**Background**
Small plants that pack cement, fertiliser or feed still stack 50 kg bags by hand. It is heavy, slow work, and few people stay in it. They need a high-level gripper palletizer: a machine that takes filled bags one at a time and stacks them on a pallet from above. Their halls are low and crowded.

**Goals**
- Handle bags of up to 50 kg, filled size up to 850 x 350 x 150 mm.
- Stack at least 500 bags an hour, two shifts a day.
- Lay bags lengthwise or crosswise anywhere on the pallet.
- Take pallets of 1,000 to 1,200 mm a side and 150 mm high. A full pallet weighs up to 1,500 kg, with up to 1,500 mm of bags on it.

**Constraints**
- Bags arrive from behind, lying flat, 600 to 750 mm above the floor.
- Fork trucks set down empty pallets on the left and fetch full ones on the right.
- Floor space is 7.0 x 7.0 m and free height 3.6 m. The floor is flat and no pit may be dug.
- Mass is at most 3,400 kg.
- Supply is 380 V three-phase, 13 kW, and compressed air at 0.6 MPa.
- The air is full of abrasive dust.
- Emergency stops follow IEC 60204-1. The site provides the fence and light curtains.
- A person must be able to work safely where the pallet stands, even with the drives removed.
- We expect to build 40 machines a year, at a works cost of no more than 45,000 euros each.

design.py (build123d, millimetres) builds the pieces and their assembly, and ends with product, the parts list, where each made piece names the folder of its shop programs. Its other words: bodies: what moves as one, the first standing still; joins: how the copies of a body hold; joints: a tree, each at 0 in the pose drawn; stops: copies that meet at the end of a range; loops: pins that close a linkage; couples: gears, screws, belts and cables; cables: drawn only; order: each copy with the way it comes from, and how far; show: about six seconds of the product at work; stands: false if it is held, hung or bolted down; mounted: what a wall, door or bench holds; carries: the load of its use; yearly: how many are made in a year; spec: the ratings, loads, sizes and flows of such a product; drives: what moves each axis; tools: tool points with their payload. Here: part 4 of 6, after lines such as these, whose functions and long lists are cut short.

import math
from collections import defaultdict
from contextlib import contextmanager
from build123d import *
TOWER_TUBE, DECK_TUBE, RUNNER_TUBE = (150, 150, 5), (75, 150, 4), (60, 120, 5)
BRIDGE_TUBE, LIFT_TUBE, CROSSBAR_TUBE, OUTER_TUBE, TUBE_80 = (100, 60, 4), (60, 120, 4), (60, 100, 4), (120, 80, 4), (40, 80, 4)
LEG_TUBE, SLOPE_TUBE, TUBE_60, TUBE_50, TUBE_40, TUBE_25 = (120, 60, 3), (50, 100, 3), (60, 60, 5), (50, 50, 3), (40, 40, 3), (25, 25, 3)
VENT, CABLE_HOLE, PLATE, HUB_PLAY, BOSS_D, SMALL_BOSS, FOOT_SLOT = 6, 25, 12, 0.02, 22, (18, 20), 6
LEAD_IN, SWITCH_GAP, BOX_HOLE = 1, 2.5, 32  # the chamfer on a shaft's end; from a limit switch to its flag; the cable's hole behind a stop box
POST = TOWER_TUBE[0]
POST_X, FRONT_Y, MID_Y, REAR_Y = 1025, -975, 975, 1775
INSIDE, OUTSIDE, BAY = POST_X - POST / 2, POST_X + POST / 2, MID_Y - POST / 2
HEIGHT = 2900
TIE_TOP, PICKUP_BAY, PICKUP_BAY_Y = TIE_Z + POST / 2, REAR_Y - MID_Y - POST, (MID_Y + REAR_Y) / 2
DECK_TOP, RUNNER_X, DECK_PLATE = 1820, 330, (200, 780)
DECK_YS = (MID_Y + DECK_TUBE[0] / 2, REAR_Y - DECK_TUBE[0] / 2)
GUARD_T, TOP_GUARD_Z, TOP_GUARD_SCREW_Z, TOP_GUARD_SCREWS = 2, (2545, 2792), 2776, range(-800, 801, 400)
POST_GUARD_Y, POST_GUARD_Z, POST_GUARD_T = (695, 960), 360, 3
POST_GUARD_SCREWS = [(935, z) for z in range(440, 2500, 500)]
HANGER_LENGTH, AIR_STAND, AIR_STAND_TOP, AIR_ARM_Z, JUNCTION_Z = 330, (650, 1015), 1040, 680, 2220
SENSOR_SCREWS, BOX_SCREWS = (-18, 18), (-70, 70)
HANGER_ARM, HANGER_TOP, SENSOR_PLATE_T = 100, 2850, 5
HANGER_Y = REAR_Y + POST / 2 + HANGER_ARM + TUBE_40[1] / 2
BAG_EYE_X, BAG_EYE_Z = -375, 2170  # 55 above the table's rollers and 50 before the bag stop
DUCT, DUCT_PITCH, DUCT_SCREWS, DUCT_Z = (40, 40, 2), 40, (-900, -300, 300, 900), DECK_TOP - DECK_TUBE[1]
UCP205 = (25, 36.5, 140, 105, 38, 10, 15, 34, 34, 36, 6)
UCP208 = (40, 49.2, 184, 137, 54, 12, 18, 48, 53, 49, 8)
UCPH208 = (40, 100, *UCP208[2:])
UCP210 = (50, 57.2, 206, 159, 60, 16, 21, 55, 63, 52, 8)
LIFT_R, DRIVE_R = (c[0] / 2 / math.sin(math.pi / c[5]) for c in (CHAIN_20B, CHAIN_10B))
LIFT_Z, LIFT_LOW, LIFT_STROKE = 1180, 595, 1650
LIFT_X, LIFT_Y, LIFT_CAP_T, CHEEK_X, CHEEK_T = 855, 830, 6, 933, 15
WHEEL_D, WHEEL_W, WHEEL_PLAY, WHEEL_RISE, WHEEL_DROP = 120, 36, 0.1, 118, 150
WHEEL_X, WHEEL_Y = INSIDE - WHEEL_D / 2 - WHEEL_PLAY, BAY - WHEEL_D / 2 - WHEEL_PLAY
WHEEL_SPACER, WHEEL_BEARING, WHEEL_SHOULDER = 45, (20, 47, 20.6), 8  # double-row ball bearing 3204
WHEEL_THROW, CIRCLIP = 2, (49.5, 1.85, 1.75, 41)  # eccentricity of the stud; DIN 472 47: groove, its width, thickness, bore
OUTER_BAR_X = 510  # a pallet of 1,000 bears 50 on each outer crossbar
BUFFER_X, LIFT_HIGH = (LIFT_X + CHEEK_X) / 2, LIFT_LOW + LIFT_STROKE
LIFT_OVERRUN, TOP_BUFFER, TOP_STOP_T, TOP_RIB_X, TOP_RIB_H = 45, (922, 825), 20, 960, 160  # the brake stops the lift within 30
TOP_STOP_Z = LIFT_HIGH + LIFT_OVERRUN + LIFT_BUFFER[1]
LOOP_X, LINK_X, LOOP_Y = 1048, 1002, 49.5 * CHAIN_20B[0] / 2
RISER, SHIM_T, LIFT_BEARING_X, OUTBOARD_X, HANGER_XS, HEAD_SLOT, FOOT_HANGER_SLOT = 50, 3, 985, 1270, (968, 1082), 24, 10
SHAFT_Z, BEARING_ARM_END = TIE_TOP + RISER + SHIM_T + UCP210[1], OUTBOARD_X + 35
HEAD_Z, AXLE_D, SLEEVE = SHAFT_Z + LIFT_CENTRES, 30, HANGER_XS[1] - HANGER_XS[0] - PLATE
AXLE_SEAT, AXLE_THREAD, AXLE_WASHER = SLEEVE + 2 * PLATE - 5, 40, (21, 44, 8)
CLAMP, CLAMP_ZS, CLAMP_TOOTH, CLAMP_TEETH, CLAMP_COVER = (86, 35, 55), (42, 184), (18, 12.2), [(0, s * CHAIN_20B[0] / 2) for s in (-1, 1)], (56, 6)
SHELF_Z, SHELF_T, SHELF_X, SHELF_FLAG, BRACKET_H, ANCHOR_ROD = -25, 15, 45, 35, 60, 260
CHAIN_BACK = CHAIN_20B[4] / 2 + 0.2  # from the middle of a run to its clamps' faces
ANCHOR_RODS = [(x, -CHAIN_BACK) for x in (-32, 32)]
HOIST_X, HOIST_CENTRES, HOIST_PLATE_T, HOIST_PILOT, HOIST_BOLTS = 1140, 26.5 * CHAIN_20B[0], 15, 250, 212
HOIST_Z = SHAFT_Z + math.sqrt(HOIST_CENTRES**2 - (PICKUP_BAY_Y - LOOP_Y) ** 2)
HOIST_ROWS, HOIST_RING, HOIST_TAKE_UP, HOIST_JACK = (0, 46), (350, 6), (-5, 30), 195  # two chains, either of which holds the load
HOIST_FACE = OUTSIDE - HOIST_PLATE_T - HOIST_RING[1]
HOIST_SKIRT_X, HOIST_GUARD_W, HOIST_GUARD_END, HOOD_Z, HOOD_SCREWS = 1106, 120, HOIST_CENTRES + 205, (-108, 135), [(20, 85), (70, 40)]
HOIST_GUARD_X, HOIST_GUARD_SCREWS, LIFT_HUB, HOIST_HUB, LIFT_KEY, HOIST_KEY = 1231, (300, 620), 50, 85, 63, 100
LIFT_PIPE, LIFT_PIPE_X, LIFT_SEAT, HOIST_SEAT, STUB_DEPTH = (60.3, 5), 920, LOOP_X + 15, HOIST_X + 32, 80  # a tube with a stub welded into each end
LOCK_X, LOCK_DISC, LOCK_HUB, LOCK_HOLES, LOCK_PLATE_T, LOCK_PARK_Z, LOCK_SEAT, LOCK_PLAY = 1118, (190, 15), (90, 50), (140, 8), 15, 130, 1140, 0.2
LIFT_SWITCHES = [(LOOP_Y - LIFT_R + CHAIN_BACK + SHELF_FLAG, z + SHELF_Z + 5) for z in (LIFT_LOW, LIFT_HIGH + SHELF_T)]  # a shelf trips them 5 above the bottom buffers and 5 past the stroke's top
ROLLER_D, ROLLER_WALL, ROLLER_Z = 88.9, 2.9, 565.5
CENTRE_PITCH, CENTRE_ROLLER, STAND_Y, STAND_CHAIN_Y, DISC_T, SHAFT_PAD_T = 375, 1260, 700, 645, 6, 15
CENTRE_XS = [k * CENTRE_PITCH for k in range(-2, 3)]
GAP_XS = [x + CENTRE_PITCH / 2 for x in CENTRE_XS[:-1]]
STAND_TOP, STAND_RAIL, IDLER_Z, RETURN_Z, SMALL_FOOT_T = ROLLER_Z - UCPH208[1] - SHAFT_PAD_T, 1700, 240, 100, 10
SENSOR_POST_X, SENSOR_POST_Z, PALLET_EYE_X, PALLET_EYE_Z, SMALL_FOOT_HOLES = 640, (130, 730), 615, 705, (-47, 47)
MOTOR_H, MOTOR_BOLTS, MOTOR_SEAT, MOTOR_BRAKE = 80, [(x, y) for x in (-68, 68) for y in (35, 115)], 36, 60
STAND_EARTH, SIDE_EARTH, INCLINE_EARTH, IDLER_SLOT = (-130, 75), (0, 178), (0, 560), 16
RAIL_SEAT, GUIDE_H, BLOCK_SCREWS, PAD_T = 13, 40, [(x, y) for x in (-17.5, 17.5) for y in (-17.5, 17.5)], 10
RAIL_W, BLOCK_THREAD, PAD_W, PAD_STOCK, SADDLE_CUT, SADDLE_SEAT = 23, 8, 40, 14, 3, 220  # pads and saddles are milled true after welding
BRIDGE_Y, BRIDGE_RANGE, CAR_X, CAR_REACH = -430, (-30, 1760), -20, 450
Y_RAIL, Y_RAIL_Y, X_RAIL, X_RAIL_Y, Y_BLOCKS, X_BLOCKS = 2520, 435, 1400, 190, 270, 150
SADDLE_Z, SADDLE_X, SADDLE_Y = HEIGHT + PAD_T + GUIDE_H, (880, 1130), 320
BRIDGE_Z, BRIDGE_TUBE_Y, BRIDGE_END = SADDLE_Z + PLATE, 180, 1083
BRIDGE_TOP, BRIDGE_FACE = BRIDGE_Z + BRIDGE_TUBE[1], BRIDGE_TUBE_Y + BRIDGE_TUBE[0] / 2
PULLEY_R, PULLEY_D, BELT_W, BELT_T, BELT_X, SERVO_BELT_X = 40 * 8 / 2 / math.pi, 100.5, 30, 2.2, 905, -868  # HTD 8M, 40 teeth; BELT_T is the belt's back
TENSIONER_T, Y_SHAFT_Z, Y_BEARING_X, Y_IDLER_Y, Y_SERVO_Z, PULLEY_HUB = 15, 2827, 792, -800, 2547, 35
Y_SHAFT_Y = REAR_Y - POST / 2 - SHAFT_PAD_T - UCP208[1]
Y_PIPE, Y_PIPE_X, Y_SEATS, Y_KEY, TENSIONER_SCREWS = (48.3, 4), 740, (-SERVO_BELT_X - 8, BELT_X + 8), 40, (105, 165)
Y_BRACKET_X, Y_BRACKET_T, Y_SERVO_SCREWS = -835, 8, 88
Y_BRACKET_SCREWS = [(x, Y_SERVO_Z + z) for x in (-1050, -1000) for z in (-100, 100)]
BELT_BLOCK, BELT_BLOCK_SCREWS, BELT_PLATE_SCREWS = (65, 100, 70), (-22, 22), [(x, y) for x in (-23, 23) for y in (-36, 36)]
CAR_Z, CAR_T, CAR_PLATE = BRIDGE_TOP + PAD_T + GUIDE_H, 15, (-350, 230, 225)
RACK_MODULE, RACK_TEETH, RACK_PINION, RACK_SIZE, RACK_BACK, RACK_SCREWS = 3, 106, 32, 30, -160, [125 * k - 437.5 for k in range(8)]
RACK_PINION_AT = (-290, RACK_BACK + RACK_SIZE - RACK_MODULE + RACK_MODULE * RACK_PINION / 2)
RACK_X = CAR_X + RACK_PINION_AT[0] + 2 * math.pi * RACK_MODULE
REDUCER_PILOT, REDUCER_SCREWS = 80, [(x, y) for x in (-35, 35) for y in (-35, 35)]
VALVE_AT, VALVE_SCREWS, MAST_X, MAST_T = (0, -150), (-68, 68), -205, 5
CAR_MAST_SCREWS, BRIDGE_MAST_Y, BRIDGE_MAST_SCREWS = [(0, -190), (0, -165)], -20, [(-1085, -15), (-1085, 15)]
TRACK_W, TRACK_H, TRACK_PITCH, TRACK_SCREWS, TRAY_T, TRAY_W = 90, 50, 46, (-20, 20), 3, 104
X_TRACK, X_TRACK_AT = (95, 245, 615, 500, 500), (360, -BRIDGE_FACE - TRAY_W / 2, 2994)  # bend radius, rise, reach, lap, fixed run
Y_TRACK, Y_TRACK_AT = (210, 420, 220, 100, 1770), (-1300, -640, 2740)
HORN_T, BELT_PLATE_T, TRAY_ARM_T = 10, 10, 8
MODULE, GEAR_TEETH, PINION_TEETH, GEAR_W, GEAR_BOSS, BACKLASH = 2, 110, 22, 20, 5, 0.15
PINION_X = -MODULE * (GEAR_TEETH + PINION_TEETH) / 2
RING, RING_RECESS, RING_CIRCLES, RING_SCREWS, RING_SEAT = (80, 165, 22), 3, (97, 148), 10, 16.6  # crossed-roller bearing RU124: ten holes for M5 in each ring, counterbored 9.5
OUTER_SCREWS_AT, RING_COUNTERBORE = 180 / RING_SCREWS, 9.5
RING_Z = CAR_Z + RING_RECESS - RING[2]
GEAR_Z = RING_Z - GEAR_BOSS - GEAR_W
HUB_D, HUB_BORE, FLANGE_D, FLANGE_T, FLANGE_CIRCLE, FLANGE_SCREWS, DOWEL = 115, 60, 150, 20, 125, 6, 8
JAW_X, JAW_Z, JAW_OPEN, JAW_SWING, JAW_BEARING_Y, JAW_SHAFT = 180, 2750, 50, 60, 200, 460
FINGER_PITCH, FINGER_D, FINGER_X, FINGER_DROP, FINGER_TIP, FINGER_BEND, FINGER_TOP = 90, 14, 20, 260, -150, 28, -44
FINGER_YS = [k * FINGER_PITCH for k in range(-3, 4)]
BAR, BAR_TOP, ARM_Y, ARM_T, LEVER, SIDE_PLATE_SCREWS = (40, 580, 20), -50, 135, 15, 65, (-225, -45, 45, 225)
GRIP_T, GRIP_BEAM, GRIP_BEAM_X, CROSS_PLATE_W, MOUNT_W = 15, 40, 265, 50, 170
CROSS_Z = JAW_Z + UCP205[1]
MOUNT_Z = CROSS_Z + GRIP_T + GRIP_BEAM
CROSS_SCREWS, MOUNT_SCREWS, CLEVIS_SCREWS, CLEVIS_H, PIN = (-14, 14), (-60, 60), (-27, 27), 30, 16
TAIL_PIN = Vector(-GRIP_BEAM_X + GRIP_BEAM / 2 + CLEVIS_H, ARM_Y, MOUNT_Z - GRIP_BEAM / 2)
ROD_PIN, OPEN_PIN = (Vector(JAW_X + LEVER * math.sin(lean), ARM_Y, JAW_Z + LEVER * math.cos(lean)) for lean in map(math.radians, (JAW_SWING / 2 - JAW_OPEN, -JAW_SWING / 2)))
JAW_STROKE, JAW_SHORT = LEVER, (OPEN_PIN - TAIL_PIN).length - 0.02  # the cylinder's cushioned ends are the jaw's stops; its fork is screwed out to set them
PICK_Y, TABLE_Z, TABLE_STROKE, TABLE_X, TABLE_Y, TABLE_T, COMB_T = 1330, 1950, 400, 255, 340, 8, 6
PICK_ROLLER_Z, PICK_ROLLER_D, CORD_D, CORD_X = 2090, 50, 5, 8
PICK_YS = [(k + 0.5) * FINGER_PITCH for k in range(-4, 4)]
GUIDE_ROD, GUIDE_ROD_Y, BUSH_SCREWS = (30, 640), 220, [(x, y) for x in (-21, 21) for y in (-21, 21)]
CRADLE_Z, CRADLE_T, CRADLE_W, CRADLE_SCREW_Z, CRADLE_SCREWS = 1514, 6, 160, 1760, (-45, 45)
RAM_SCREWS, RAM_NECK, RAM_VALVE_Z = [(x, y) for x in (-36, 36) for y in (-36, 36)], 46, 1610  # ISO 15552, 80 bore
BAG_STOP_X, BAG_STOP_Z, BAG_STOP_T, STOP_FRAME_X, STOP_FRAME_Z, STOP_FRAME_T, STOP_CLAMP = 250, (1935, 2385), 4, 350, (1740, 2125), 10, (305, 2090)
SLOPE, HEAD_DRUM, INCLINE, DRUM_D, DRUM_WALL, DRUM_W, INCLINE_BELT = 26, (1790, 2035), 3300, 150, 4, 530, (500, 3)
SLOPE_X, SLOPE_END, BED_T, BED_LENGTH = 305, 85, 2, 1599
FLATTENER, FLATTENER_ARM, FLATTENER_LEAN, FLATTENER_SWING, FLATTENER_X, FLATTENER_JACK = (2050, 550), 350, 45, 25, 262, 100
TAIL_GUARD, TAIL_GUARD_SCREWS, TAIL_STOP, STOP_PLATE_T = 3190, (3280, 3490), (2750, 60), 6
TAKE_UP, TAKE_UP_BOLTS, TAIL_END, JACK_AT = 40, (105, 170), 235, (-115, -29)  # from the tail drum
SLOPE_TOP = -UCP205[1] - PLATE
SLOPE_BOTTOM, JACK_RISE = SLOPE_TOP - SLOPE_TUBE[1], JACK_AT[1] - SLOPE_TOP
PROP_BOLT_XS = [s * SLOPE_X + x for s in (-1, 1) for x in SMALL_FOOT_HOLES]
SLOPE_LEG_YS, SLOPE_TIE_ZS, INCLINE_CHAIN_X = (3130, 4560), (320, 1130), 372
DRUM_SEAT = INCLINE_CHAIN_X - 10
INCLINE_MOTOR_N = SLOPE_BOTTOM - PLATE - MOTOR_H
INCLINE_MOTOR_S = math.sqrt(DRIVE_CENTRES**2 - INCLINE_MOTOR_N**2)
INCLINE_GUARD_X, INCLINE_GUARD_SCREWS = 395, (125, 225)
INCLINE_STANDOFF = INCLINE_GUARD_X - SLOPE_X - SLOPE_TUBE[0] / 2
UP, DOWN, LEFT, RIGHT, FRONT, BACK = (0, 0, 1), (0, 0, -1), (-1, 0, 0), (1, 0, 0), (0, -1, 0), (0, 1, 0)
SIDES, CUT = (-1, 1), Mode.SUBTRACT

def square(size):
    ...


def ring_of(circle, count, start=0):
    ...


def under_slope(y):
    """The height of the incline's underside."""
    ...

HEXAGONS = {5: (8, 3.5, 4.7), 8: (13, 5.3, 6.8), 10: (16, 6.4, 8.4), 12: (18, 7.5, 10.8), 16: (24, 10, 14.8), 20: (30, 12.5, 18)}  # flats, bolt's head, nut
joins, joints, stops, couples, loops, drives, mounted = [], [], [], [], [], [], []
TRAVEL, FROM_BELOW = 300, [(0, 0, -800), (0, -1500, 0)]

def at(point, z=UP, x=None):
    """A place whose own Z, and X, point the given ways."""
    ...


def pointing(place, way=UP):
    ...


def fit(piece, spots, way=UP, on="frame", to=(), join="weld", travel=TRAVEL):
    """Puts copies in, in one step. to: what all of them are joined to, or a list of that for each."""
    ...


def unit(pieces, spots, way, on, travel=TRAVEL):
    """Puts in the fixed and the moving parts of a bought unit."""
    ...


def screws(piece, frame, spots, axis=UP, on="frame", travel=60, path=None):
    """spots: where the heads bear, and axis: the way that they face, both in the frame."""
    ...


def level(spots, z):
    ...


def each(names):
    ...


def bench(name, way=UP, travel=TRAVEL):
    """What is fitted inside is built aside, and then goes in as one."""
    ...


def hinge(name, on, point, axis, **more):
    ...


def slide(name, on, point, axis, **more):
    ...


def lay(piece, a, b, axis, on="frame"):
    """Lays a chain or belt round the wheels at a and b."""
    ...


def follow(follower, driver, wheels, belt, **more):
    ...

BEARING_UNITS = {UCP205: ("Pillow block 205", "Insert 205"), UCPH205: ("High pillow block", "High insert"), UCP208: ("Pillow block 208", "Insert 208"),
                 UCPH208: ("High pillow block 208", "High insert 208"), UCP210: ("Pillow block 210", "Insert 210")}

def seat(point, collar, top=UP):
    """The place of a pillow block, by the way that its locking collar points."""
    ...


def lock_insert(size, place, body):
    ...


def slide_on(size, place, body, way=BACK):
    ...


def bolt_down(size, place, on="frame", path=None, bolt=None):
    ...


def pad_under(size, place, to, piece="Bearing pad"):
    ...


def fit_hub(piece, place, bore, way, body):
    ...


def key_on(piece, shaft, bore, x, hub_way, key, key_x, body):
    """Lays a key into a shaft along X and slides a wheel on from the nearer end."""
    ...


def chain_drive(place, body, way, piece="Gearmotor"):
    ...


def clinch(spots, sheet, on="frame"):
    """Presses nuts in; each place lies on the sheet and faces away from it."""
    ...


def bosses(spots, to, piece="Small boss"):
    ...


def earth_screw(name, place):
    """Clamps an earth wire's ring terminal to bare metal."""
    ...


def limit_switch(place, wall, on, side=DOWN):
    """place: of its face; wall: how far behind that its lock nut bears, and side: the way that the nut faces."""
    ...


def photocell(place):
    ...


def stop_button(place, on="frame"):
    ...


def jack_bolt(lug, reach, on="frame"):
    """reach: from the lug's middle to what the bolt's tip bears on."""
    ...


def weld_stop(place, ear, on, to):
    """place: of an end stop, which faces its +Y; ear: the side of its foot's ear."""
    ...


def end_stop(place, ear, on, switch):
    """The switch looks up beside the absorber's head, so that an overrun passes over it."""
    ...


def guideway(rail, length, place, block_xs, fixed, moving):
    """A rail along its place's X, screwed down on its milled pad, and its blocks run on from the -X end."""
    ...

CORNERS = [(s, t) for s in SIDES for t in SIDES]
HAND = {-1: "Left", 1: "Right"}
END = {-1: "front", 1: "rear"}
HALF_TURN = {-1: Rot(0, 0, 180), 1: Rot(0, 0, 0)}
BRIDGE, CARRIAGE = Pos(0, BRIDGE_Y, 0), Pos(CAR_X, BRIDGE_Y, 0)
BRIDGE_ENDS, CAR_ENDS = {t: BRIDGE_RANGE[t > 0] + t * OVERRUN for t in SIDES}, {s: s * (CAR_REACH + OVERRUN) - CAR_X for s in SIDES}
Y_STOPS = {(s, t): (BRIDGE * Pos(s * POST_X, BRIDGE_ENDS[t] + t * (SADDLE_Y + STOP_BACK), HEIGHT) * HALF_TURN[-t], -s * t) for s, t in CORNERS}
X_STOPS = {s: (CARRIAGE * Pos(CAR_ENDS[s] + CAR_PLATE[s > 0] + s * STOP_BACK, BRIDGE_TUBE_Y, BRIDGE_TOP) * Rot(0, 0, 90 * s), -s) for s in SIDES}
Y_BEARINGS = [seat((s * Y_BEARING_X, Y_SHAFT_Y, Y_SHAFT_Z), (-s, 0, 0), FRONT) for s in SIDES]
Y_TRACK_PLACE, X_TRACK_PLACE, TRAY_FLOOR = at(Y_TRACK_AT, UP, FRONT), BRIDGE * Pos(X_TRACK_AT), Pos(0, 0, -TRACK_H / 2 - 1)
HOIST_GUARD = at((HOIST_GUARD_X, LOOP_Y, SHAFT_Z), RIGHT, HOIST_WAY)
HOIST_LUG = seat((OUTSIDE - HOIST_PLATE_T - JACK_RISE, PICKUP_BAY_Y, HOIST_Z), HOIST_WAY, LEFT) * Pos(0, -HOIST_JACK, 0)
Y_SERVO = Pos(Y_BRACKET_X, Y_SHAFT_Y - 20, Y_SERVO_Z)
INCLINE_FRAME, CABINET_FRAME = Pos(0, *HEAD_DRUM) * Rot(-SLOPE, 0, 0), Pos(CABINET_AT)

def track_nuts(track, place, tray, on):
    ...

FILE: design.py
def fit_centre_conveyor():
    motor_x, tension_x, half = GAP_XS[1], GAP_XS[2], TUBE_50[0] / 2
    motor = Pos(motor_x, MOTOR_SEAT - STAND_CHAIN_Y, IDLER_Z)
    seats = {(x, t): seat((x, t * STAND_Y, ROLLER_Z), (0, t, 0)) for x in CENTRE_XS for t in SIDES}
    eyes = [at((s * PALLET_EYE_X, SENSOR_PLATE_T - STAND_Y - half, PALLET_EYE_Z), BACK, LEFT) for s in SIDES]
    with bench("centre conveyor", UP, 3100):
        legs, rail, idler_spots = {}, {}, []
        for t in SIDES:
            spots = [(x, t * STAND_Y, 0) for x in CENTRE_XS]
            feet = fit("Small foot", spots, (0, t, 0))
            mounted.extend(feet)
            legs[t] = fit("Stand upright", spots, to=each(feet))
            bars = [fit(*(("Idler plate", [(x, t * (STAND_Y - half + PLATE / 2), IDLER_Z)]) if x == tension_x else ("Idler rail", [(x, t * STAND_Y, IDLER_Z)])), (0, t, 0), to=pair)[0]
                    for x, pair in zip(GAP_XS, zip(legs[t], legs[t][1:]))]
            pivots = [(x, IDLER_Z, bar) for x, bar in zip(GAP_XS, bars) if t > 0 or x != motor_x] + [(x, RETURN_Z, leg) for x, leg in zip(CENTRE_XS[::4], legs[t][::4])]
            fixed = [pivot for pivot in pivots if pivot[0] != tension_x]
            fit("Weld boss", [at((x, t * (STAND_Y - half), z), (0, -t, 0)) for x, z, _ in fixed], (0, t, 0), to=[pivot[2:] for pivot in fixed])
            idler_spots += [(x, t, z) for x, z, _ in pivots]
            rail[t] = fit("Stand rail", [(0, t * STAND_Y, STAND_TOP - half)], to=legs[t])
            for x in CENTRE_XS:
                pad_under(UCPH208, seats[x, t], rail[t], "Shaft pad")
            if t < 0:
                posts = fit("Sensor post", [(s * SENSOR_POST_X, -STAND_Y - half - TUBE_25[1] / 2, 0) for s in SIDES], FRONT, to=[rail[t] + [bars[k]] for k in (0, -1)])
                fit("Sensor plate", eyes, BACK, to=each(posts))
        low = []
        for k, way in ((1, -1), (2, 1)):
            low += fit("Stand tie", [(CENTRE_XS[k], 0, IDLER_Z - MOTOR_H - PLATE - half)], [(way * CENTRE_PITCH / 2, 0, 0), (0, 0, -TRAVEL)], to=[legs[-1][k], legs[1][k]])
        fit("Stand motor plate", [motor * Pos(0, 0, -MOTOR_H)], to=low, travel=500)
        fit("Stand tie", [(x, 0, STAND_TOP - half) for x in GAP_XS if x != motor_x], to=rail[-1] + rail[1])
        driver = chain_drive(motor, "centre conveyor", UP)
        earth_screw("stand", motor * Pos(*STAND_EARTH, -MOTOR_H))
        idlers = []
        for x, t, z in idler_spots:
            name, place = f"chain idler {len(idlers) + 1}", at((x, t * STAND_CHAIN_Y, z), (0, -t, 0))
            idlers.append((name, t, z == IDLER_Z, unit(("Idler sleeve", "Chain idler"), place, (0, -t, 0), ("frame", name))[1]))
            screws("Bolt M12x70", place, [(0, 0, 13)], travel=90)
            if x == tension_x:
                screws("Lock nut M12", place, [(0, 0, STAND_CHAIN_Y - STAND_Y + half - PLATE)], DOWN, travel=20)
            hinge(name, "frame", place.position, BACK)
        sprockets = []
        for k, x in enumerate(CENTRE_XS):
            name, place = f"centre roller {k + 1}", at((x, 0, ROLLER_Z), BACK)
            with bench(name):
                axle = weld_drum(place, "Centre roller tube", "Roller disc", "Centre roller axle", CENTRE_ROLLER, name)
                sprockets.append({t: fit("Roller sprocket", [place * Pos(0, 0, t * STAND_CHAIN_Y)], (0, t, 0), name, axle)[0] for t in SIDES})
                for t in SIDES:
                    slide_on(UCPH208, seats[x, t], name)
            for t in SIDES:
                bolt_down(UCPH208, seats[x, t])
            hinge(name, "frame", place.position, BACK)
        chain = dict(zip(SIDES, fit("Zigzag chain", [Pos(0, t * STAND_CHAIN_Y, 0) * Rot(90, 0, 0) for t in SIDES], "threaded")))
        for eye in eyes:
            photocell(eye)
    for k, wheels in enumerate(sprockets):
        follow(f"centre roller {k + 1}", "centre conveyor", [wheels[-1], driver], chain[-1], crossed=True)
    for name, t, outside, wheel in idlers:
        follow(name, "centre roller 3", [wheel, sprockets[2][t]], chain[t], crossed=outside)


def weld_drum(place, shell, disc, axle, length, body, axle_place=None):
    """A tube on two discs and an axle, along its place's Z."""
    shaft = fit(axle, [axle_place or place], UP, body)
    discs = [fit(disc, [place * Pos(0, 0, s * (length / 2 - DISC_T))], pointing(place, (0, 0, s)), body, shaft)[0] for s in SIDES]
    fit(shell, [place], pointing(place), body, discs, travel=length + 200)
    return shaft


def weld_shaft(place, pipe, stubs, body):
    middle = fit(pipe, [place], UP, body)
    for s, piece in zip(SIDES, stubs):
        fit(piece, [place * HALF_TURN[s]], (s, 0, 0), body, middle)


def fit_lift():
    shaft, hoist, drive, idler = Pos(0, LOOP_Y, SHAFT_Z), Pos(HOIST_FACE, PICKUP_BAY_Y, HOIST_Z), {}, {}
    seats = [seat((s * LIFT_BEARING_X, LOOP_Y, SHAFT_Z), (-s, 0, 0)) for s in SIDES]
    outboard = seat((OUTBOARD_X, LOOP_Y, SHAFT_Z), RIGHT)
    fit("Bearing shim", [(x, LOOP_Y, TIE_TOP + RISER) for x in (-LIFT_BEARING_X, LIFT_BEARING_X, OUTBOARD_X)], FRONT, travel=250)
    with bench("lift shaft", [(0, 0, 45), (2700, 0, 0)]):
        weld_shaft(shaft, "Lift tube", ("Lift stub", "Hoist stub"), "lift shaft")
        for place in seats:
            slide_on(UCP210, place, "lift shaft", FRONT)
        for s in SIDES:
            drive[s * LOOP_X] = key_on("Lift sprocket", shaft, 50, s * LOOP_X, s, "Key 14x9x63", s * LIFT_SEAT, "lift shaft")
        drive[HOIST_X] = key_on("Hoist sprocket", shaft, 50, HOIST_X, 1, "Key 14x9x100", HOIST_SEAT, "lift shaft")
        slide_on(UCP210, outboard, "lift shaft")
    for s, place in zip(SIDES, seats):
        bolt_down(UCP210, place, path=[(0, 0, 180), (0, -400, 0), (s * 600, 0, 0)])
    bolt_down(UCP210, outboard)
    key_on("Lock disc", shaft, 50, -LOCK_X, -1, "Key 14x9x63", -LOCK_SEAT, "lift shaft")
    screws("Bolt M16x35", Pos(), [(-OUTSIDE - 35, LOOP_Y, LOCK_PARK_Z)], LEFT)
    fit("Hoist ring", [hoist], LEFT)
    motor = unit(("Hoist gearmotor", "Hoist output"), [hoist, hoist * at((0, 0, 0), RIGHT, UP)], LEFT, ("frame", "hoist"))
    for piece, x in (("Washer M16", OUTSIDE), ("Bolt M16x45", OUTSIDE + 3)):
        screws(piece, hoist, [(x - HOIST_FACE, y, z) for y, z in square(HOIST_BOLTS)], RIGHT)
    jack_bolt(HOIST_LUG, HOIST_JACK - HOIST_RING[0] / 2)
    pinion = fit_hub("Motor sprocket", at((HOIST_X, PICKUP_BAY_Y, HOIST_Z), RIGHT, UP), 60, RIGHT, "hoist")
    for s in SIDES:
        for t, z, pieces in ((1, HEAD_Z, ("Head sleeve", "Head sprocket")), (-1, HEAD_Z, ("Head sleeve", "Head sprocket")), (-1, SHAFT_Z, ("Foot sleeve", "Foot sprocket"))):
            name, place = f"{HAND[s].lower()} {END[t]} {pieces[1].lower()}", at((s * POST_X, t * LOOP_Y, z), (s, 0, 0))
            idler[s, t, z] = name, unit(pieces, place, (0, -t, 0), ("frame", name))[1]
            fit("Sprocket axle", [place * at((0, 0, SLEEVE / 2 + PLATE), DOWN)], (s, 0, 0), travel=180)
            screws("Axle washer", place, [(0, 0, -SLEEVE / 2 - PLATE)], DOWN)
            screws("Lock nut M20", place, [(0, 0, -SLEEVE / 2 - PLATE - AXLE_WASHER[2])], DOWN)
            hinge(name, "frame", place.position, RIGHT)
    fit_centre_conveyor()

    top, clamps = Pos(0, 0, LIFT_Z), {}
    anchor = {(s, t): top * Pos(s * LOOP_X, t * LOOP_Y - LIFT_R + CHAIN_BACK, 0) for s, t in CORNERS}
    with bench("lift frame", RIGHT, 2400):
        beams = fit("Lift beam", [top * Pos(0, t * LIFT_Y, -LIFT_TUBE[1] / 2) for t in SIDES], UP, "lift")
        fit("Lift crossbar", [top * Pos(x, 0, -CROSSBAR_TUBE[1] / 2) for x in GAP_XS[1:-1]], UP, "lift", beams)
        fit("Outer crossbar", [top * Pos(s * OUTER_BAR_X, 0, -OUTER_TUBE[1] / 2) for s in SIDES], UP, "lift", beams)
        fit("Lift side", [top * Pos(s * (LIFT_X - LIFT_CAP_T - TUBE_80[0] / 2), 0, -TUBE_80[1] / 2) for s in SIDES], UP, "lift", beams)
        rigger = lambda s, t, z: top * Pos(s * BUFFER_X, t * LIFT_Y, z)
        for s, t in CORNERS:
            beam = [beams[t > 0]]
            cap = fit("Lift beam cap", [top * Pos(s * (LIFT_X - LIFT_CAP_T / 2), t * LIFT_Y, -LIFT_TUBE[1] / 2)], (s, 0, 0), "lift", beam)
            arm = fit("Outrigger", [rigger(s, t, -TUBE_60[1] / 2)], (s, 0, 0), "lift", cap)
            fit("Wheel lug", [top * Pos(s * WHEEL_X, t * (LIFT_Y + LIFT_TUBE[0] / 2 + CHEEK_T / 2), WHEEL_RISE) * HALF_TURN[s]], (0, t, 0), "lift", arm)
            cheek = fit("Lift cheek", [top * Pos(s * (CHEEK_X + CHEEK_T / 2), 0, 0) * HALF_TURN[t]], (s, 0, 0), "lift", arm)
            bracket = fit("Chain bracket", [anchor[s, t] * Pos(0, PLATE / 2, SHELF_Z) * HALF_TURN[s]], (s, 0, 0), "lift", cheek)
            fit("Anchor shelf", [anchor[s, t] * Pos(0, 0, SHELF_Z)], UP, "lift", bracket)
        for (s, t), place in anchor.items():
            screws("Anchor rod", place, level(ANCHOR_RODS, SHELF_Z + ANCHOR_ROD), UP, "lift")
            for z in CLAMP_ZS:
                screws("Nut M12", place, level(ANCHOR_RODS, z - CLAMP[2] / 2 - HEXAGONS[12][2]), UP, "lift", ANCHOR_ROD)
                clamps[s, t] = fit("Chain clamp", [place * Pos(0, 0, z)], UP, "lift")[0]
                screws("Nut M12", place, level(ANCHOR_RODS, z + CLAMP[2] / 2), UP, "lift", ANCHOR_ROD)
            screws("Lift buffer", rigger(s, t, -TUBE_60[1]), [(0, 0, 0)], DOWN, "lift")
    for s, t in CORNERS:
        for kind, place in (("side", at((s * WHEEL_X, t * (LIFT_Y + LIFT_TUBE[0] / 2 + CHEEK_T), LIFT_Z + WHEEL_RISE), (0, t, 0), UP)), ("face", at((s * (CHEEK_X + CHEEK_T), t * WHEEL_Y, LIFT_Z - WHEEL_DROP), (s, 0, 0), UP))):
            name, out, hub = f"{HAND[s].lower()} {END[t]} {kind} wheel", pointing(place), place * Pos(0, 0, WHEEL_SPACER)
            fit("Wheel stud", [place], out, "lift", travel=200)
            with bench(name, out, 200):
                wheel = fit("Guide wheel", [hub], out, name)[0]
                joins.append([unit(("Wheel bearing", "Wheel bearing ring"), hub, out, (name, "lift"))[0], wheel, "press"])
                fit("Circlip", [hub * Pos(0, 0, WHEEL_BEARING[2] + 0.05)], out, name, travel=20)
            screws("Washer M12", hub, [(WHEEL_THROW, 0, WHEEL_BEARING[2])], UP, "lift")
            screws("Cap screw M12x80", hub, [(WHEEL_THROW, 0, WHEEL_BEARING[2] + 2.5)], UP, "lift", 120)
            hinge(name, "lift", hub.position, out)

    buffers = screws("Lift buffer", Pos(), [(s * TOP_BUFFER[0], TOP_BUFFER[1], TOP_STOP_Z) for s in SIDES], DOWN)
    slide("lift", "frame", top.position, UP, range=[LIFT_LOW - LIFT_Z, LIFT_HIGH + LIFT_OVERRUN - LIFT_Z])
    stops.append({"joint": "lift", "at": LIFT_LOW - LIFT_Z, "between": ["Lift buffer-1", "Landing plate-1"]})
    stops.append({"joint": "lift", "at": LIFT_HIGH + LIFT_OVERRUN - LIFT_Z, "between": ["Outrigger-2", buffers[0]]})
    hinge("lift shaft", "frame", shaft.position, RIGHT)
    hinge("hoist", "frame", hoist.position, RIGHT)
    drives.append({"joint": "lift", "by": motor, "rated": 24000, "peak": 43000, "speed": 200, "brake": True})  # 5.5 kW, 1,450 rpm, 65:1, sprockets of 173
    twins = [lay("Hoist chain", (HOIST_X + x, LOOP_Y, SHAFT_Z), (HOIST_X + x, PICKUP_BAY_Y, HOIST_Z), RIGHT) for x in HOIST_ROWS]
    follow("hoist", "lift shaft", [pinion, drive[HOIST_X]], twins[0])
    for s in SIDES:
        rear, front = (lay("Lift chain", (s * LOOP_X, t * LOOP_Y, SHAFT_Z), (s * LOOP_X, t * LOOP_Y, HEAD_Z), RIGHT) for t in (1, -1))
        link = lay("Link chain", (s * LINK_X, -LOOP_Y, HEAD_Z), (s * LINK_X, LOOP_Y, HEAD_Z), RIGHT)
        covers = [anchor[s, t] * Pos(0, 0, z) for t in SIDES for z in CLAMP_ZS]
        fit("Clamp cover", covers, BACK, "lift", travel=30)
        for place in covers:
            screws("Cap screw M6x20", place, [(x, CLAMP_COVER[1], z) for x, z in CLAMP_TEETH], BACK, "lift", 30)
        if s > 0:
            follow("lift shaft", "lift", [drive[LOOP_X], clamps[1, 1]], rear, ratio=-math.degrees(1 / LIFT_R))
        train = [("lift shaft", drive[s * LOOP_X]), idler[s, 1, HEAD_Z], idler[s, -1, HEAD_Z], idler[s, -1, SHAFT_Z]]
        for a, b, chain in zip(train, train[1:], (rear, link, front)):
            follow(b[0], a[0], [b[1], a[1]], chain)
        fit("Top guard", [Pos(s * OUTSIDE, 0, 0) * HALF_TURN[s]], [(s * 3, 0, 0), (0, 0, -400), (s * TRAVEL, 0, 0)])
        screws("Button screw M5x8", Pos(), [(s * (OUTSIDE + GUARD_T), y, TOP_GUARD_SCREW_Z) for y in TOP_GUARD_SCREWS], (s, 0, 0), travel=30)
        fit("Post guard", [(s * OUTSIDE - (s < 0) * POST_GUARD_T, 0, 0)], [(s * 6, 0, 0), (0, -600, 0), (s * TRAVEL, 0, 0)])
        screws("Button screw M5x8", Pos(), [(s * (OUTSIDE + POST_GUARD_T), y, z) for y, z in POST_GUARD_SCREWS], (s, 0, 0), travel=14)
    for y, z in LIFT_SWITCHES:
        x = LOOP_X + SHELF_X + SWITCH_GAP
        limit_switch(at((-x, y, z), RIGHT), OUTSIDE + POST_GUARD_T - x, "frame")
    with bench("hoist guard", [pointing(HOIST_GUARD, (150, 0, 0)), (TRAVEL, 0, 0)]):
        clinch([HOIST_GUARD * at((*spot, 0), DOWN) for spot in HOOD_SCREWS], fit("Hoist guard", [HOIST_GUARD]))
    screws("Bolt M8x16", HOIST_GUARD, [(x, 0, GUARD_T) for x in HOIST_GUARD_SCREWS])
    fit("Sprocket hood", [(HOIST_GUARD_X + GUARD_T, LOOP_Y, SHAFT_Z)], FRONT)
    screws("Button screw M5x8", HOIST_GUARD, level(HOOD_SCREWS, 2 * GUARD_T), travel=30)


def fit_pickup_table():
    table, deck, cradle = Pos(0, PICK_Y, TABLE_Z), Pos(0, PICK_Y, DECK_TOP + PLATE), Pos(0, PICK_Y, CRADLE_Z)
    wall = RUNNER_X - RUNNER_TUBE[0] / 2
    with bench("table cylinder", DOWN, 500):
        fit("Cradle", [cradle])
        ram = unit(("Table cylinder", "Table piston"), cradle, DOWN, ("frame", "table"))
        screws("Cap screw M10x20", cradle, level(RAM_SCREWS, CRADLE_T))
        valve = cradle * at((wall, 0, RAM_VALVE_Z - CRADLE_Z), RIGHT)
        fit("Table valve", [valve], RIGHT)
        screws("Button screw M6x12", valve, [(x, 0, 6) for x in CRADLE_SCREWS])
    for s in SIDES:
        screws("Bolt M10x20", Pos(0, PICK_Y, CRADLE_SCREW_Z), [(s * (wall - CRADLE_T), y, 0) for y in CRADLE_SCREWS], (-s, 0, 0))
        unit(("Guide bushing", "Guide rod"), [place * Pos(0, s * GUIDE_ROD_Y, 0) for place in (deck, table)], UP, ("frame", "table"), 700)
        screws("Cap screw M6x20", deck * Pos(0, s * GUIDE_ROD_Y, 0), level(BUSH_SCREWS, 10))
    fit("Table stem", [cradle * Pos(0, 0, RAM_NECK)], UP, "table", travel=500)
    with bench("table"):
        base = fit("Table base", [table], UP, "table")
        for s in SIDES:
            fit("Table comb", [table * Pos(s * (TABLE_X + COMB_T / 2), 0, 0)], (s, 0, 0), "table", base)
    screws("Bolt M12x30", table, [(0, y, TABLE_T) for y in (-GUIDE_ROD_Y, 0, GUIDE_ROD_Y)], UP, "table")
    slide("table", "frame", table.position, UP, range=[0, TABLE_STROKE])
    drives.append({"joint": "table", "by": ram, "rated": 2700, "peak": 3000, "speed": 500})  # 80 bore at 0.6 MPa
    rollers = []
    for k, y in enumerate(PICK_YS[::-1]):
        name, pieces = (f"pickup roller {k}", ("Pickup axle", "Pickup roller")) if k else ("pickup rollers", ("Motor roller axle", "Motor roller"))
        rollers.append((name, unit(pieces, at((0, PICK_Y + y, PICK_ROLLER_Z), RIGHT), UP, ("table", name)), PICK_Y + y))
        hinge(name, "table", (0, PICK_Y + y, PICK_ROLLER_Z), RIGHT)
    drives.append({"joint": "pickup rollers", "by": rollers[0][1], "rated": 2.2, "peak": 6, "speed": 1150})
    for k, (a, b) in enumerate(zip(rollers, rollers[1:])):
        x = CORD_X * (-1) ** k
        follow(b[0], a[0], [b[1][1], a[1][1]], lay("Round belt", (x, a[2], PICK_ROLLER_Z), (x, b[2], PICK_ROLLER_Z), RIGHT, "table"))
    for s in SIDES:
        screws("Bolt M8x20", Pos(0, PICK_Y, PICK_ROLLER_Z), [(s * (TABLE_X + COMB_T), y, 0) for y in PICK_YS[:-1]], (s, 0, 0), "table")
        screws("Axle nut", Pos(0, PICK_Y, PICK_ROLLER_Z), [(s * (TABLE_X + COMB_T), PICK_YS[-1], 0)], (s, 0, 0), "table", 20)
    # The bag stop is set in its slots and clamped by two levers; it has no joint of its own
    fit("Bag stop", [(0, MID_Y - STOP_FRAME_T, 0)], FRONT)
    fit("Clamp lever", [at((s * STOP_CLAMP[0], MID_Y - STOP_FRAME_T - BAG_STOP_T, STOP_CLAMP[1]), FRONT, (lean, 0, 1)) for s, lean in zip(SIDES, (0, 0.5))], FRONT)
    photocell(at((BAG_EYE_X + TUBE_25[0] / 2, DECK_YS[0], BAG_EYE_Z), RIGHT, UP))
    photocell(at((0, HANGER_Y, HANGER_TOP - HANGER_LENGTH - SENSOR_PLATE_T), DOWN, BACK))
    fit("Wiring duct", [(0, DECK_YS[0], DUCT_Z)], DOWN, travel=100)
    screws("Button screw M5x8", Pos(), [(x, DECK_YS[0], DUCT_Z - DUCT[2]) for x in DUCT_SCREWS], DOWN)
    air = at((AIR_STAND[0], AIR_STAND[1] + TUBE_40[1] / 2, AIR_STAND_TOP - 90), BACK, LEFT)
    fit("Air unit", [air], BACK, travel=40)
    screws("Button screw M5x12", air, [(0, y, 6) for y in BOX_SCREWS], travel=30)


def fit_bridge():
    shaft, wheels = Pos(0, Y_SHAFT_Y, Y_SHAFT_Z), {}
    with bench("cross shaft"):
        weld_shaft(shaft, "Cross tube", ("Left cross stub", "Right cross stub"), "cross shaft")
        for place in Y_BEARINGS:
            slide_on(UCP208, place, "cross shaft", FRONT)
        for x, way, key_x in ((SERVO_BELT_X, 1, -Y_SEATS[0]), (-BELT_X, -1, -Y_SEATS[1]), (BELT_X, 1, Y_SEATS[1])):
            wheels[x] = key_on("Pulley", shaft, 40, x, way, "Key 12x8x40", key_x, "cross shaft")
    for place in Y_BEARINGS:
        bolt_down(UCP208, place, path=[(0, -200, 0), (0, 0, 500)])
    with bench("bridge servo", FRONT):
        fit("Servo bracket", [Pos()])
        servo = unit(("Bridge servo", "Bridge servo output"), [Y_SERVO, Y_SERVO * at((0, 0, 0), LEFT, UP)], RIGHT, ("frame", "bridge servo"))
        screws("Bolt M8x20", Y_SERVO, [(-Y_BRACKET_T, y, z) for y, z in square(Y_SERVO_SCREWS)], LEFT)
        pulley = fit_hub("Servo pulley", Y_SERVO * at((SERVO_BELT_X - Y_BRACKET_X, 0, 0), LEFT, UP), 25, LEFT, "bridge servo")
    screws("Bolt M10x25", Pos(), [(x, REAR_Y - POST / 2 - Y_BRACKET_T, z) for x, z in Y_BRACKET_SCREWS], FRONT)
    hinge("cross shaft", "frame", shaft.position, RIGHT)
    hinge("bridge servo", "frame", Y_SERVO.position, RIGHT)
    follow("bridge servo", "cross shaft", [pulley, wheels[SERVO_BELT_X]], lay("Servo belt", (SERVO_BELT_X, Y_SHAFT_Y, Y_SHAFT_Z), (SERVO_BELT_X, Y_SERVO.position.Y, Y_SERVO_Z), RIGHT))
    belt = {}
    for s in SIDES:
        name, place = f"{HAND[s].lower()} idler pulley", at((s * BELT_X, Y_IDLER_Y, Y_SHAFT_Z), (-s, 0, 0))
        fit("Belt tensioner", [(s * (INSIDE - TENSIONER_T / 2), Y_IDLER_Y, Y_SHAFT_Z)], (-s, 0, 0))
        screws("Bolt M10x30", Pos(), [(s * (INSIDE - TENSIONER_T), Y_IDLER_Y + y, Y_SHAFT_Z) for y in TENSIONER_SCREWS], (-s, 0, 0))
        idler = unit(("Pulley sleeve", "Idler pulley"), place, (-s, 0, 0), ("frame", name))[1]
        screws("Bolt M12x65", place, [(0, 0, 21)], travel=80)
        belt[s] = lay("Bridge belt", (s * BELT_X, Y_IDLER_Y, Y_SHAFT_Z), (s * BELT_X, Y_SHAFT_Y, Y_SHAFT_Z), RIGHT)
        hinge(name, "frame", place.position, RIGHT)
        follow(name, "cross shaft", [idler, wheels[s * BELT_X]], belt[s])
        guideway("Y rail", Y_RAIL, at((s * POST_X, Y_RAIL_Y, HEIGHT + PAD_T), UP, BACK), [BRIDGE_Y - Y_RAIL_Y + t * Y_BLOCKS for t in SIDES], "frame", "bridge")
        for t in SIDES:
            stops.append({"joint": "bridge", "at": BRIDGE_ENDS[t], "between": [f"{HAND[s]} saddle-1", end_stop(*Y_STOPS[s, t], "frame", s < 0)]})

    clamp = {s: BRIDGE * Pos(s * BELT_X, 0, SADDLE_Z - SADDLE_CUT - BELT_BLOCK[2]) for s in SIDES}
    with bench("bridge"):
        saddles = [fit(f"{HAND[s]} saddle", [BRIDGE * Pos(s * POST_X, 0, SADDLE_Z)], UP, "bridge")[0] for s in SIDES]
        tubes = fit("Bridge tube", [BRIDGE * Pos(0, t * BRIDGE_TUBE_Y, BRIDGE_Z + BRIDGE_TUBE[1] / 2) for t in SIDES], UP, "bridge", saddles)
        fit("Bridge horn", [BRIDGE * Pos(0, 15 - BRIDGE_FACE, BRIDGE_TOP) * HALF_TURN[s] for s in SIDES], UP, "bridge", tubes[:1])
        fit("X rail pad", [BRIDGE * Pos(0, t * X_RAIL_Y, BRIDGE_TOP) for t in SIDES], UP, "bridge", each(tubes))
        fit("Rack pad", [BRIDGE * Pos(RACK_X, RACK_BACK + 11, BRIDGE_TOP)], UP, "bridge", tubes[:1])
        for s in SIDES:
            weld_stop(*X_STOPS[s], "bridge", tubes[1:])
        track_nuts(X_TRACK, X_TRACK_PLACE, fit("X tray", [X_TRACK_PLACE * TRAY_FLOOR], FRONT, "bridge", tubes[:1]), "bridge")
        blocks = fit("Belt block", clamp.values(), DOWN, "bridge")
        screws("Cap screw M8x30", BRIDGE, [(s * BELT_X, y, BRIDGE_Z) for s in SIDES for y in BELT_BLOCK_SCREWS], UP, "bridge")
    screws("Cap screw M6x18", BRIDGE, [(s * POST_X + u, t * Y_BLOCKS + v, BRIDGE_Z) for s, t in CORNERS for u, v in BLOCK_SCREWS], UP, "bridge")
    for s in SIDES:
        fit("Belt plate", [clamp[s]], (-s, 0, 0), "bridge")
        screws("Cap screw M6x20", clamp[s], level(BELT_PLATE_SCREWS, -BELT_PLATE_T), DOWN, "bridge", 30)
    slide("bridge", "frame", (0, BRIDGE_Y, SADDLE_Z), BACK, range=list(BRIDGE_ENDS.values()))
    follow("cross shaft", "bridge", [wheels[-BELT_X], blocks[0]], belt[-1], ratio=-math.degrees(1 / PULLEY_R))
    drives.append({"joint": "bridge", "by": servo, "rated": 890, "peak": 2600, "speed": 1500, "brake": True})  # 4.77 N m, 10:1, pulleys of 102
    for t in SIDES:
        guideway("X rail", X_RAIL, BRIDGE * Pos(0, t * X_RAIL_Y, BRIDGE_TOP + PAD_T), [CAR_X + s * X_BLOCKS for s in SIDES], "bridge", "carriage")
    for s in SIDES:
        stops.append({"joint": "carriage", "at": CAR_ENDS[s], "between": ["Carriage plate-1", end_stop(*X_STOPS[s], "bridge", True)]})
    mast = BRIDGE * Pos(0, BRIDGE_MAST_Y, 0)
    fit("Bridge mast", [mast], UP, "bridge")
    screws("Bolt M8x16", mast, level(BRIDGE_MAST_SCREWS, BRIDGE_Z + MAST_T), UP, "bridge")
    fit_track("Y", Y_TRACK, Y_TRACK_PLACE, "frame", "bridge")


def fit_track(axis, track, place, fixed, moving):
    unit((f"{axis} cable chain run", f"{axis} cable chain loop"), place, "threaded", (fixed, moving))
    screws("Button screw M5x10", place, [(-track[4] - 20, y, 3 - TRACK_H / 2) for y in TRACK_SCREWS], UP, fixed)
    screws("Button screw M5x10", place, [(20 - track[2], y, track[1] + 4 - TRACK_H / 2) for y in TRACK_SCREWS], UP, moving)


def fit_carriage():
    rack_place, top = BRIDGE * Pos(RACK_X, RACK_BACK, BRIDGE_TOP + PAD_T), CARRIAGE * Pos(0, 0, CAR_Z + CAR_T)
    rack = fit("Rack", [rack_place], UP, "bridge")[0]
    screws("Cap screw M8x30", rack_place, [(x, 11, 21) for x in RACK_SCREWS], UP, "bridge")
    ring, flange = CARRIAGE * Pos(0, 0, RING_Z), CARRIAGE * Pos(0, 0, MOUNT_Z + GRIP_T)
    servo, turn = {}, {"Carriage": Rot(0, 0, 90), "Swivel": Rot(0, 0, 180 / PINION_TEETH)}

    def fit_servo(name, spot):
        place, body = top * Pos(*spot, 0), f"{name.lower()} pinion"
        servo[name] = unit((f"{name} servo", f"{name} servo output"), [place, place * turn[name] * at((0, 0, 0), DOWN)], UP, ("carriage", body))
        screws("Cap screw M6x25", place, level(REDUCER_SCREWS, -CAR_T), DOWN, "carriage")
        hinge(body, "carriage", place.position, UP)

    with bench("carriage", UP, 400):
        fit("Carriage plate", [CARRIAGE * Pos(0, 0, CAR_Z)], UP, "carriage")
        unit(("Swivel outer ring", "Swivel inner ring"), ring, DOWN, ("carriage", "swivel"))
        screws("Cap screw M5x25", ring, level(ring_of(RING_CIRCLES[1], RING_SCREWS, OUTER_SCREWS_AT), RING[2] - RING_SEAT), DOWN, "carriage")
        fit_servo("Carriage", RACK_PINION_AT)
        pinion = fit_hub("Rack pinion", CARRIAGE * Pos(*RACK_PINION_AT, BRIDGE_TOP + PAD_T + 1) * turn["Carriage"], 20, DOWN, "carriage pinion")
    screws("Cap screw M6x22", top, [(s * X_BLOCKS + u, t * X_RAIL_Y + v, 0) for s, t in CORNERS for u, v in BLOCK_SCREWS], UP, "carriage")
    fit_servo("Swivel", (PINION_X, 0))
    small = CARRIAGE * Pos(PINION_X, 0, GEAR_Z) * turn["Swivel"]
    gears = fit("Swivel pinion", [small], FROM_BELOW, "swivel pinion")
    screws("Set screw M6x8", small, [(-18, 0, GEAR_W + 8)], LEFT, "swivel pinion", 20)
    gears = gears + fit("Swivel gear", [CARRIAGE * Pos(0, 0, GEAR_Z)], FROM_BELOW, "swivel")
    with bench("swivel hub", FROM_BELOW):
        hub = fit("Swivel hub", [flange], UP, "swivel")
        fit("Dowel", [flange * Pos(*ring_of(FLANGE_CIRCLE, 1, 30)[0], -10)], DOWN, "swivel", hub, "press", 40)
    screws("Cap screw M5x50", ring, level(ring_of(RING_CIRCLES[0], RING_SCREWS), RING_SEAT), UP, "swivel", 100)
    fit("Valve terminal", [top * Pos(*VALVE_AT, 0)], UP, "carriage")
    screws("Cap screw M6x20", top * Pos(*VALVE_AT, 0), [(x, 0, 10) for x in VALVE_SCREWS], UP, "carriage")
    fit("Carriage mast", [CARRIAGE * Pos(MAST_X, 0, 0)], UP, "carriage")
    screws("Button screw M6x16", top * Pos(MAST_X, 0, 0), level(CAR_MAST_SCREWS, MAST_T), UP, "carriage")
    fit_track("X", X_TRACK, X_TRACK_PLACE, "bridge", "carriage")
    slide("carriage", "bridge", top.position, RIGHT, range=list(CAR_ENDS.values()))
    hinge("swivel", "carriage", ring.position, UP, range=[-90, 180])
    couples.append({"follows": "carriage pinion", "drive": "carriage", "ratio": -math.degrees(2 / (RACK_MODULE * RACK_PINION)), "between": [pinion, rack]})
    couples.append({"follows": "swivel pinion", "drive": "swivel", "ratio": -GEAR_TEETH / PINION_TEETH, "between": gears})
    drives.append({"joint": "carriage", "by": servo["Carriage"], "rated": 610, "peak": 1800, "speed": 1500, "brake": True})  # 3.18 N m, 10:1, pinion of 96
    drives.append({"joint": "swivel", "by": servo["Swivel"], "rated": 108, "peak": 320, "speed": 300})  # 2.39 N m, 10:1 and 5:1

def jaw_cylinder_place(s):
    return CARRIAGE * HALF_TURN[s] * at(TAIL_PIN, tuple((ROD_PIN - TAIL_PIN).cross(Vector(BACK)).normalized()), tuple(ROD_PIN - TAIL_PIN))


def fit_gripper():
    """The two jaws are alike, half a turn apart."""
    jaws = {s: f"{HAND[s].lower()} jaw" for s in SIDES}
    seats = {(s, t): CARRIAGE * seat((s * JAW_X, t * JAW_BEARING_Y, JAW_Z), (0, t, 0), DOWN) for s, t in CORNERS}
    with bench("gripper", FROM_BELOW):
        for s, name in jaws.items():
            jaw = CARRIAGE * HALF_TURN[s] * Pos(JAW_X, 0, JAW_Z) * Rot(0, -JAW_OPEN, 0)
            bar_z, down = BAR_TOP - BAR[2] / 2, pointing(jaw, DOWN)
            with bench(name, (s, 0, 0)):
                shaft = fit("Jaw shaft", [jaw * Rot(90, 0, 0)], UP, name)
                arms = [fit(piece, [jaw * Pos(0, t * ARM_Y, 0)], pointing(jaw, (0, t, 0)), name, shaft)[0] for t, piece in zip(SIDES, ("Jaw arm", "Jaw crank"))]
                bar = fit("Finger bar", [jaw * Pos(FINGER_X, 0, bar_z)], down, name, arms)
                fit("Finger", [jaw * Pos(FINGER_X, y, 0) for y in FINGER_YS], down, name, bar)
                fit("Jaw side plate", [jaw * Pos(BAR[0], 0, bar_z)], pointing(jaw, RIGHT), name)
                screws("Button screw M6x12", jaw, [(BAR[0] + GUARD_T, y, bar_z) for y in SIDE_PLATE_SCREWS], RIGHT, name)
            hinge(name, "swivel", jaw.position, (0, s, 0), range=[JAW_OPEN - JAW_SWING, JAW_OPEN])
        for t in SIDES:
            with bench(f"{END[t]} cross plate", (0, t, 0)):
                fit("Gripper cross plate", [CARRIAGE * Pos(0, t * JAW_BEARING_Y, CROSS_Z)], UP, "swivel")
                for s in SIDES:
                    unit(BEARING_UNITS[UCP205], seats[s, t], DOWN, ("swivel", jaws[s]))
                    bolt_down(UCP205, seats[s, t], "swivel", bolt="Bolt M10x30")
            for s in SIDES:
                lock_insert(UCP205, seats[s, t], jaws[s])
        for s in SIDES:
            side = CARRIAGE * HALF_TURN[s]
            with bench(f"{jaws[s]} beam"):
                fit("Gripper beam", [side * Pos(-GRIP_BEAM_X, 0, TAIL_PIN.Z)], UP, "swivel")
                fit("Clevis foot", [side * Pos(TAIL_PIN)], (s, 0, 0), "swivel")
                screws("Bolt M8x25", side * Pos(TAIL_PIN), [(10 - CLEVIS_H, y, 0) for y in CLEVIS_SCREWS], RIGHT, "swivel")
            screws("Cap screw M8x50", side, [(-GRIP_BEAM_X, t * JAW_BEARING_Y + y, MOUNT_Z) for t in SIDES for y in CROSS_SCREWS], UP, "swivel")
        for s, name in jaws.items():
            tail = jaw_cylinder_place(s)
            length = (ROD_PIN - TAIL_PIN).length
            fork = tail * Pos(length, 0, 0)
            pair = unit(("Jaw cylinder", "Jaw piston"), [tail, fork], UP, (f"{name} cylinder", f"{name} piston"))
            for place, body in ((tail, "swivel"), (fork, f"{name} piston")):
                screws("Shoulder screw", place, [(0, -16, 0)], FRONT, body)
                screws("Lock nut M12", place, [(0, 16, 0)], BACK, body, 18)
            hinge(f"{name} cylinder", "swivel", tail.position, (0, s, 0), range=[-6, 6])
            slide(f"{name} piston", f"{name} cylinder", fork.position, pointing(tail, RIGHT), range=[JAW_SHORT - length, JAW_SHORT + JAW_STROKE - length])
            loops.append({"between": [f"{name} piston", name], "at": list(fork.position), "axis": (0, s, 0)})
            drives.append({"joint": name, "by": pair, "rated": 95, "peak": 120, "speed": 200})  # 63 bore at 0.6 MPa on a lever of 65
        fit("Gripper mount", [CARRIAGE * Pos(0, 0, MOUNT_Z)], UP, "swivel")
        screws("Cap screw M8x30", CARRIAGE, [(s * GRIP_BEAM_X, y, MOUNT_Z + GRIP_T) for s in SIDES for y in MOUNT_SCREWS], UP, "swivel")
    screws("Cap screw M10x30", CARRIAGE, level(ring_of(FLANGE_CIRCLE, FLANGE_SCREWS), MOUNT_Z), DOWN, "swivel", path=FROM_BELOW)


def fit_flattener(seats, posts):
    pivot = INCLINE_FRAME * Pos(0, *FLATTENER)
    swing, normal = pivot * Rot(FLATTENER_LEAN, 0, 0), pointing(pivot)
    roller = swing * at((0, -FLATTENER_ARM, 0), RIGHT)
    lugs = [pivot * Pos(s * (FLATTENER_X + PLATE + JACK_RISE), -FLATTENER_JACK, -FLATTENER_JACK) * Rot(0, 90 * s, 0) for s in SIDES]
    with bench("flattener", normal):
        axle = fit("Drum axle", [pivot * at((0, 0, 0), RIGHT)], UP, "flattener")
        for s, lug in zip(SIDES, lugs):
            arm = fit("Flattener arm", [swing * Pos(s * (FLATTENER_X + PLATE / 2), 0, 0)], (s, 0, 0), "flattener", axle)
            fit("Jack lug", [lug], (s, 0, 0), "flattener", arm)
        unit(("Flattener axle", "Flattener roller"), roller, normal, ("flattener", "flattener roller"))
        for s, place in zip(SIDES, seats):
            screws("Bolt M12x30", roller, [(0, 0, s * (FLATTENER_X + PLATE))], (0, 0, s), "flattener")
            slide_on(UCP205, place, "flattener")
    for place, lug, post in zip(seats, lugs, posts):
        bolt_down(UCP205, place)
        stops.append({"joint": "flattener", "at": 0, "between": [jack_bolt(lug, FLATTENER_JACK - SLOPE_TUBE[1] / 2, "flattener"), post]})
    hinge("flattener", "frame", pivot.position, LEFT, range=[0, FLATTENER_SWING], holds_by="load")
    hinge("flattener roller", "flattener", roller.position, RIGHT)


def fit_incline():
    frame, across = INCLINE_FRAME, lambda s, n: INCLINE_FRAME * at((0, s, n), RIGHT)
    drums = {"head drum": (0, 0), "tail drum": (INCLINE, 0), "flattener": FLATTENER}
    seats = {(name, s): frame * seat((s * SLOPE_X, *spot), (s, 0, 0)) for name, spot in drums.items() for s in SIDES}
    motor, normal = frame * at((INCLINE_CHAIN_X - MOTOR_SEAT, INCLINE_MOTOR_S, INCLINE_MOTOR_N), DOWN, FRONT), pointing(frame)
    guard = frame * at((INCLINE_GUARD_X, 0, 0), RIGHT, (0, INCLINE_MOTOR_S, INCLINE_MOTOR_N))
    button = frame * at((-SLOPE_X - SLOPE_TUBE[0] / 2 - STOP_PLATE_T, *TAIL_STOP), LEFT, FRONT)
    with bench("incline", BACK, 600):
        rails = fit("Slope rail", [frame * Pos(s * SLOPE_X, 0, SLOPE_TOP - SLOPE_TUBE[1] / 2) for s in SIDES])
        fit("Slope tie", [frame * Pos(0, INCLINE * k / 4, SLOPE_BOTTOM + 25) for k in (1, 2, 3, 4)], normal, to=rails)
        for piece, y, floor in (("Head prop", DECK_YS[1], DECK_TOP), ("Long leg", SLOPE_LEG_YS[0], 0), ("Short leg", SLOPE_LEG_YS[1], 0)):
            legs = fit(piece, [(s * SLOPE_X, y, under_slope(y)) for s in SIDES], DOWN, to=each(rails))
            feet = fit("Small foot", [(s * SLOPE_X, y, floor) for s in SIDES], DOWN, to=each(legs))
            if not floor:
                mounted.extend(feet)
                fit("Slope tie", [(0, y, z) for z in SLOPE_TIE_ZS if z < under_slope(y)], FRONT, to=legs, travel=100)
        fit("Incline motor plate", [motor * Pos(0, 0, -MOTOR_H)], pointing(motor), to=rails)
        fit("Short standoff", [guard * Pos(x, 0, -INCLINE_STANDOFF) for x in INCLINE_GUARD_SCREWS], RIGHT, to=rails[1:])
        fit("Stop plate", [button], LEFT, to=rails[:1])
        fit("Belt bed", [frame * Pos(0, (INCLINE + t * (BED_LENGTH + 2)) / 2, 0) for t in SIDES], normal, to=rails)
        posts = fit("Flattener post", [frame * Pos(s * SLOPE_X, FLATTENER[0], SLOPE_TOP) for s in SIDES], normal, to=each(rails))
        for (name, s), place in seats.items():
            if name != "tail drum":
                pad_under(UCP205, place, [(posts if name == "flattener" else rails)[s > 0]])
        tails = [frame * Pos(s * SLOPE_X, INCLINE, SLOPE_TOP) for s in SIDES]
        jacks = [frame * Pos(s * SLOPE_X, INCLINE + JACK_AT[0], JACK_AT[1]) for s in SIDES]
        fit("Jack lug", jacks, normal, to=each(rails))
        for tail, rail in zip(tails, rails):
            bosses([tail * Pos(0, y, 0) for y in TAKE_UP_BOLTS], [rail], "Weld boss")
            fit("Tail slide", [tail], normal)
            screws("Bolt M12x30", tail, [(0, y, PLATE) for y in TAKE_UP_BOLTS])
        for name, way in (("head drum", -1), ("tail drum", 1)):
            head, spot = way < 0, drums[name]
            shaft = frame * Pos(0, *spot)
            with bench(name, [pointing(frame, (0, 0, 10)), pointing(frame, (0, way * TRAVEL, 0))]):
                weld_drum(across(*spot), "Drum tube", "Drum disc", "Head drum axle" if head else "Drum axle", DRUM_W, name, shaft if head else None)
                for s in SIDES:
                    slide_on(UCP205, seats[name, s], name)
                if head:
                    sprocket = key_on("Drive sprocket", shaft, 25, INCLINE_CHAIN_X, -1, "Key 8x7x32", DRUM_SEAT, name)
            for s in SIDES:
                bolt_down(UCP205, seats[name, s])
            hinge(name, "frame", shaft.position, RIGHT)
        for jack in jacks:
            jack_bolt(jack, -JACK_AT[0] - UCP205[2] / 2)
        fit_flattener([seats["flattener", s] for s in SIDES], posts)
        driver = chain_drive(motor, "incline", pointing(motor), "Brake gearmotor")
        earth_screw("incline", motor * Pos(*INCLINE_EARTH, -MOTOR_H))
        ends = [tuple((frame * Pos(INCLINE_CHAIN_X, *spot)).position) for spot in ((0, 0), (INCLINE_MOTOR_S, INCLINE_MOTOR_N))]
        follow("head drum", "incline", [sprocket, driver], lay("Drive chain", *ends, RIGHT))
        fit("Incline guard", [guard], RIGHT)
        screws("Bolt M8x16", guard, [(x, 0, GUARD_T) for x in INCLINE_GUARD_SCREWS])
        follow("tail drum", "head drum", ["Drum tube-2", "Drum tube-1"], lay("Incline belt", tuple(frame.position), tuple(across(INCLINE, 0).position), RIGHT))
        fit("Tail guard", [frame], DOWN, travel=150)
        screws("Button screw M5x8", frame, [(s * SLOPE_X, y, SLOPE_BOTTOM - GUARD_T) for s in SIDES for y in TAIL_GUARD_SCREWS], DOWN, travel=30)
        stop_button(button)
    screws("Bolt M12x30", Pos(), [(x, DECK_YS[1], DECK_TOP + SMALL_FOOT_T) for x in PROP_BOLT_XS], path=[(0, 0, 45), (0, -100, 0), (1800, 0, 0)])
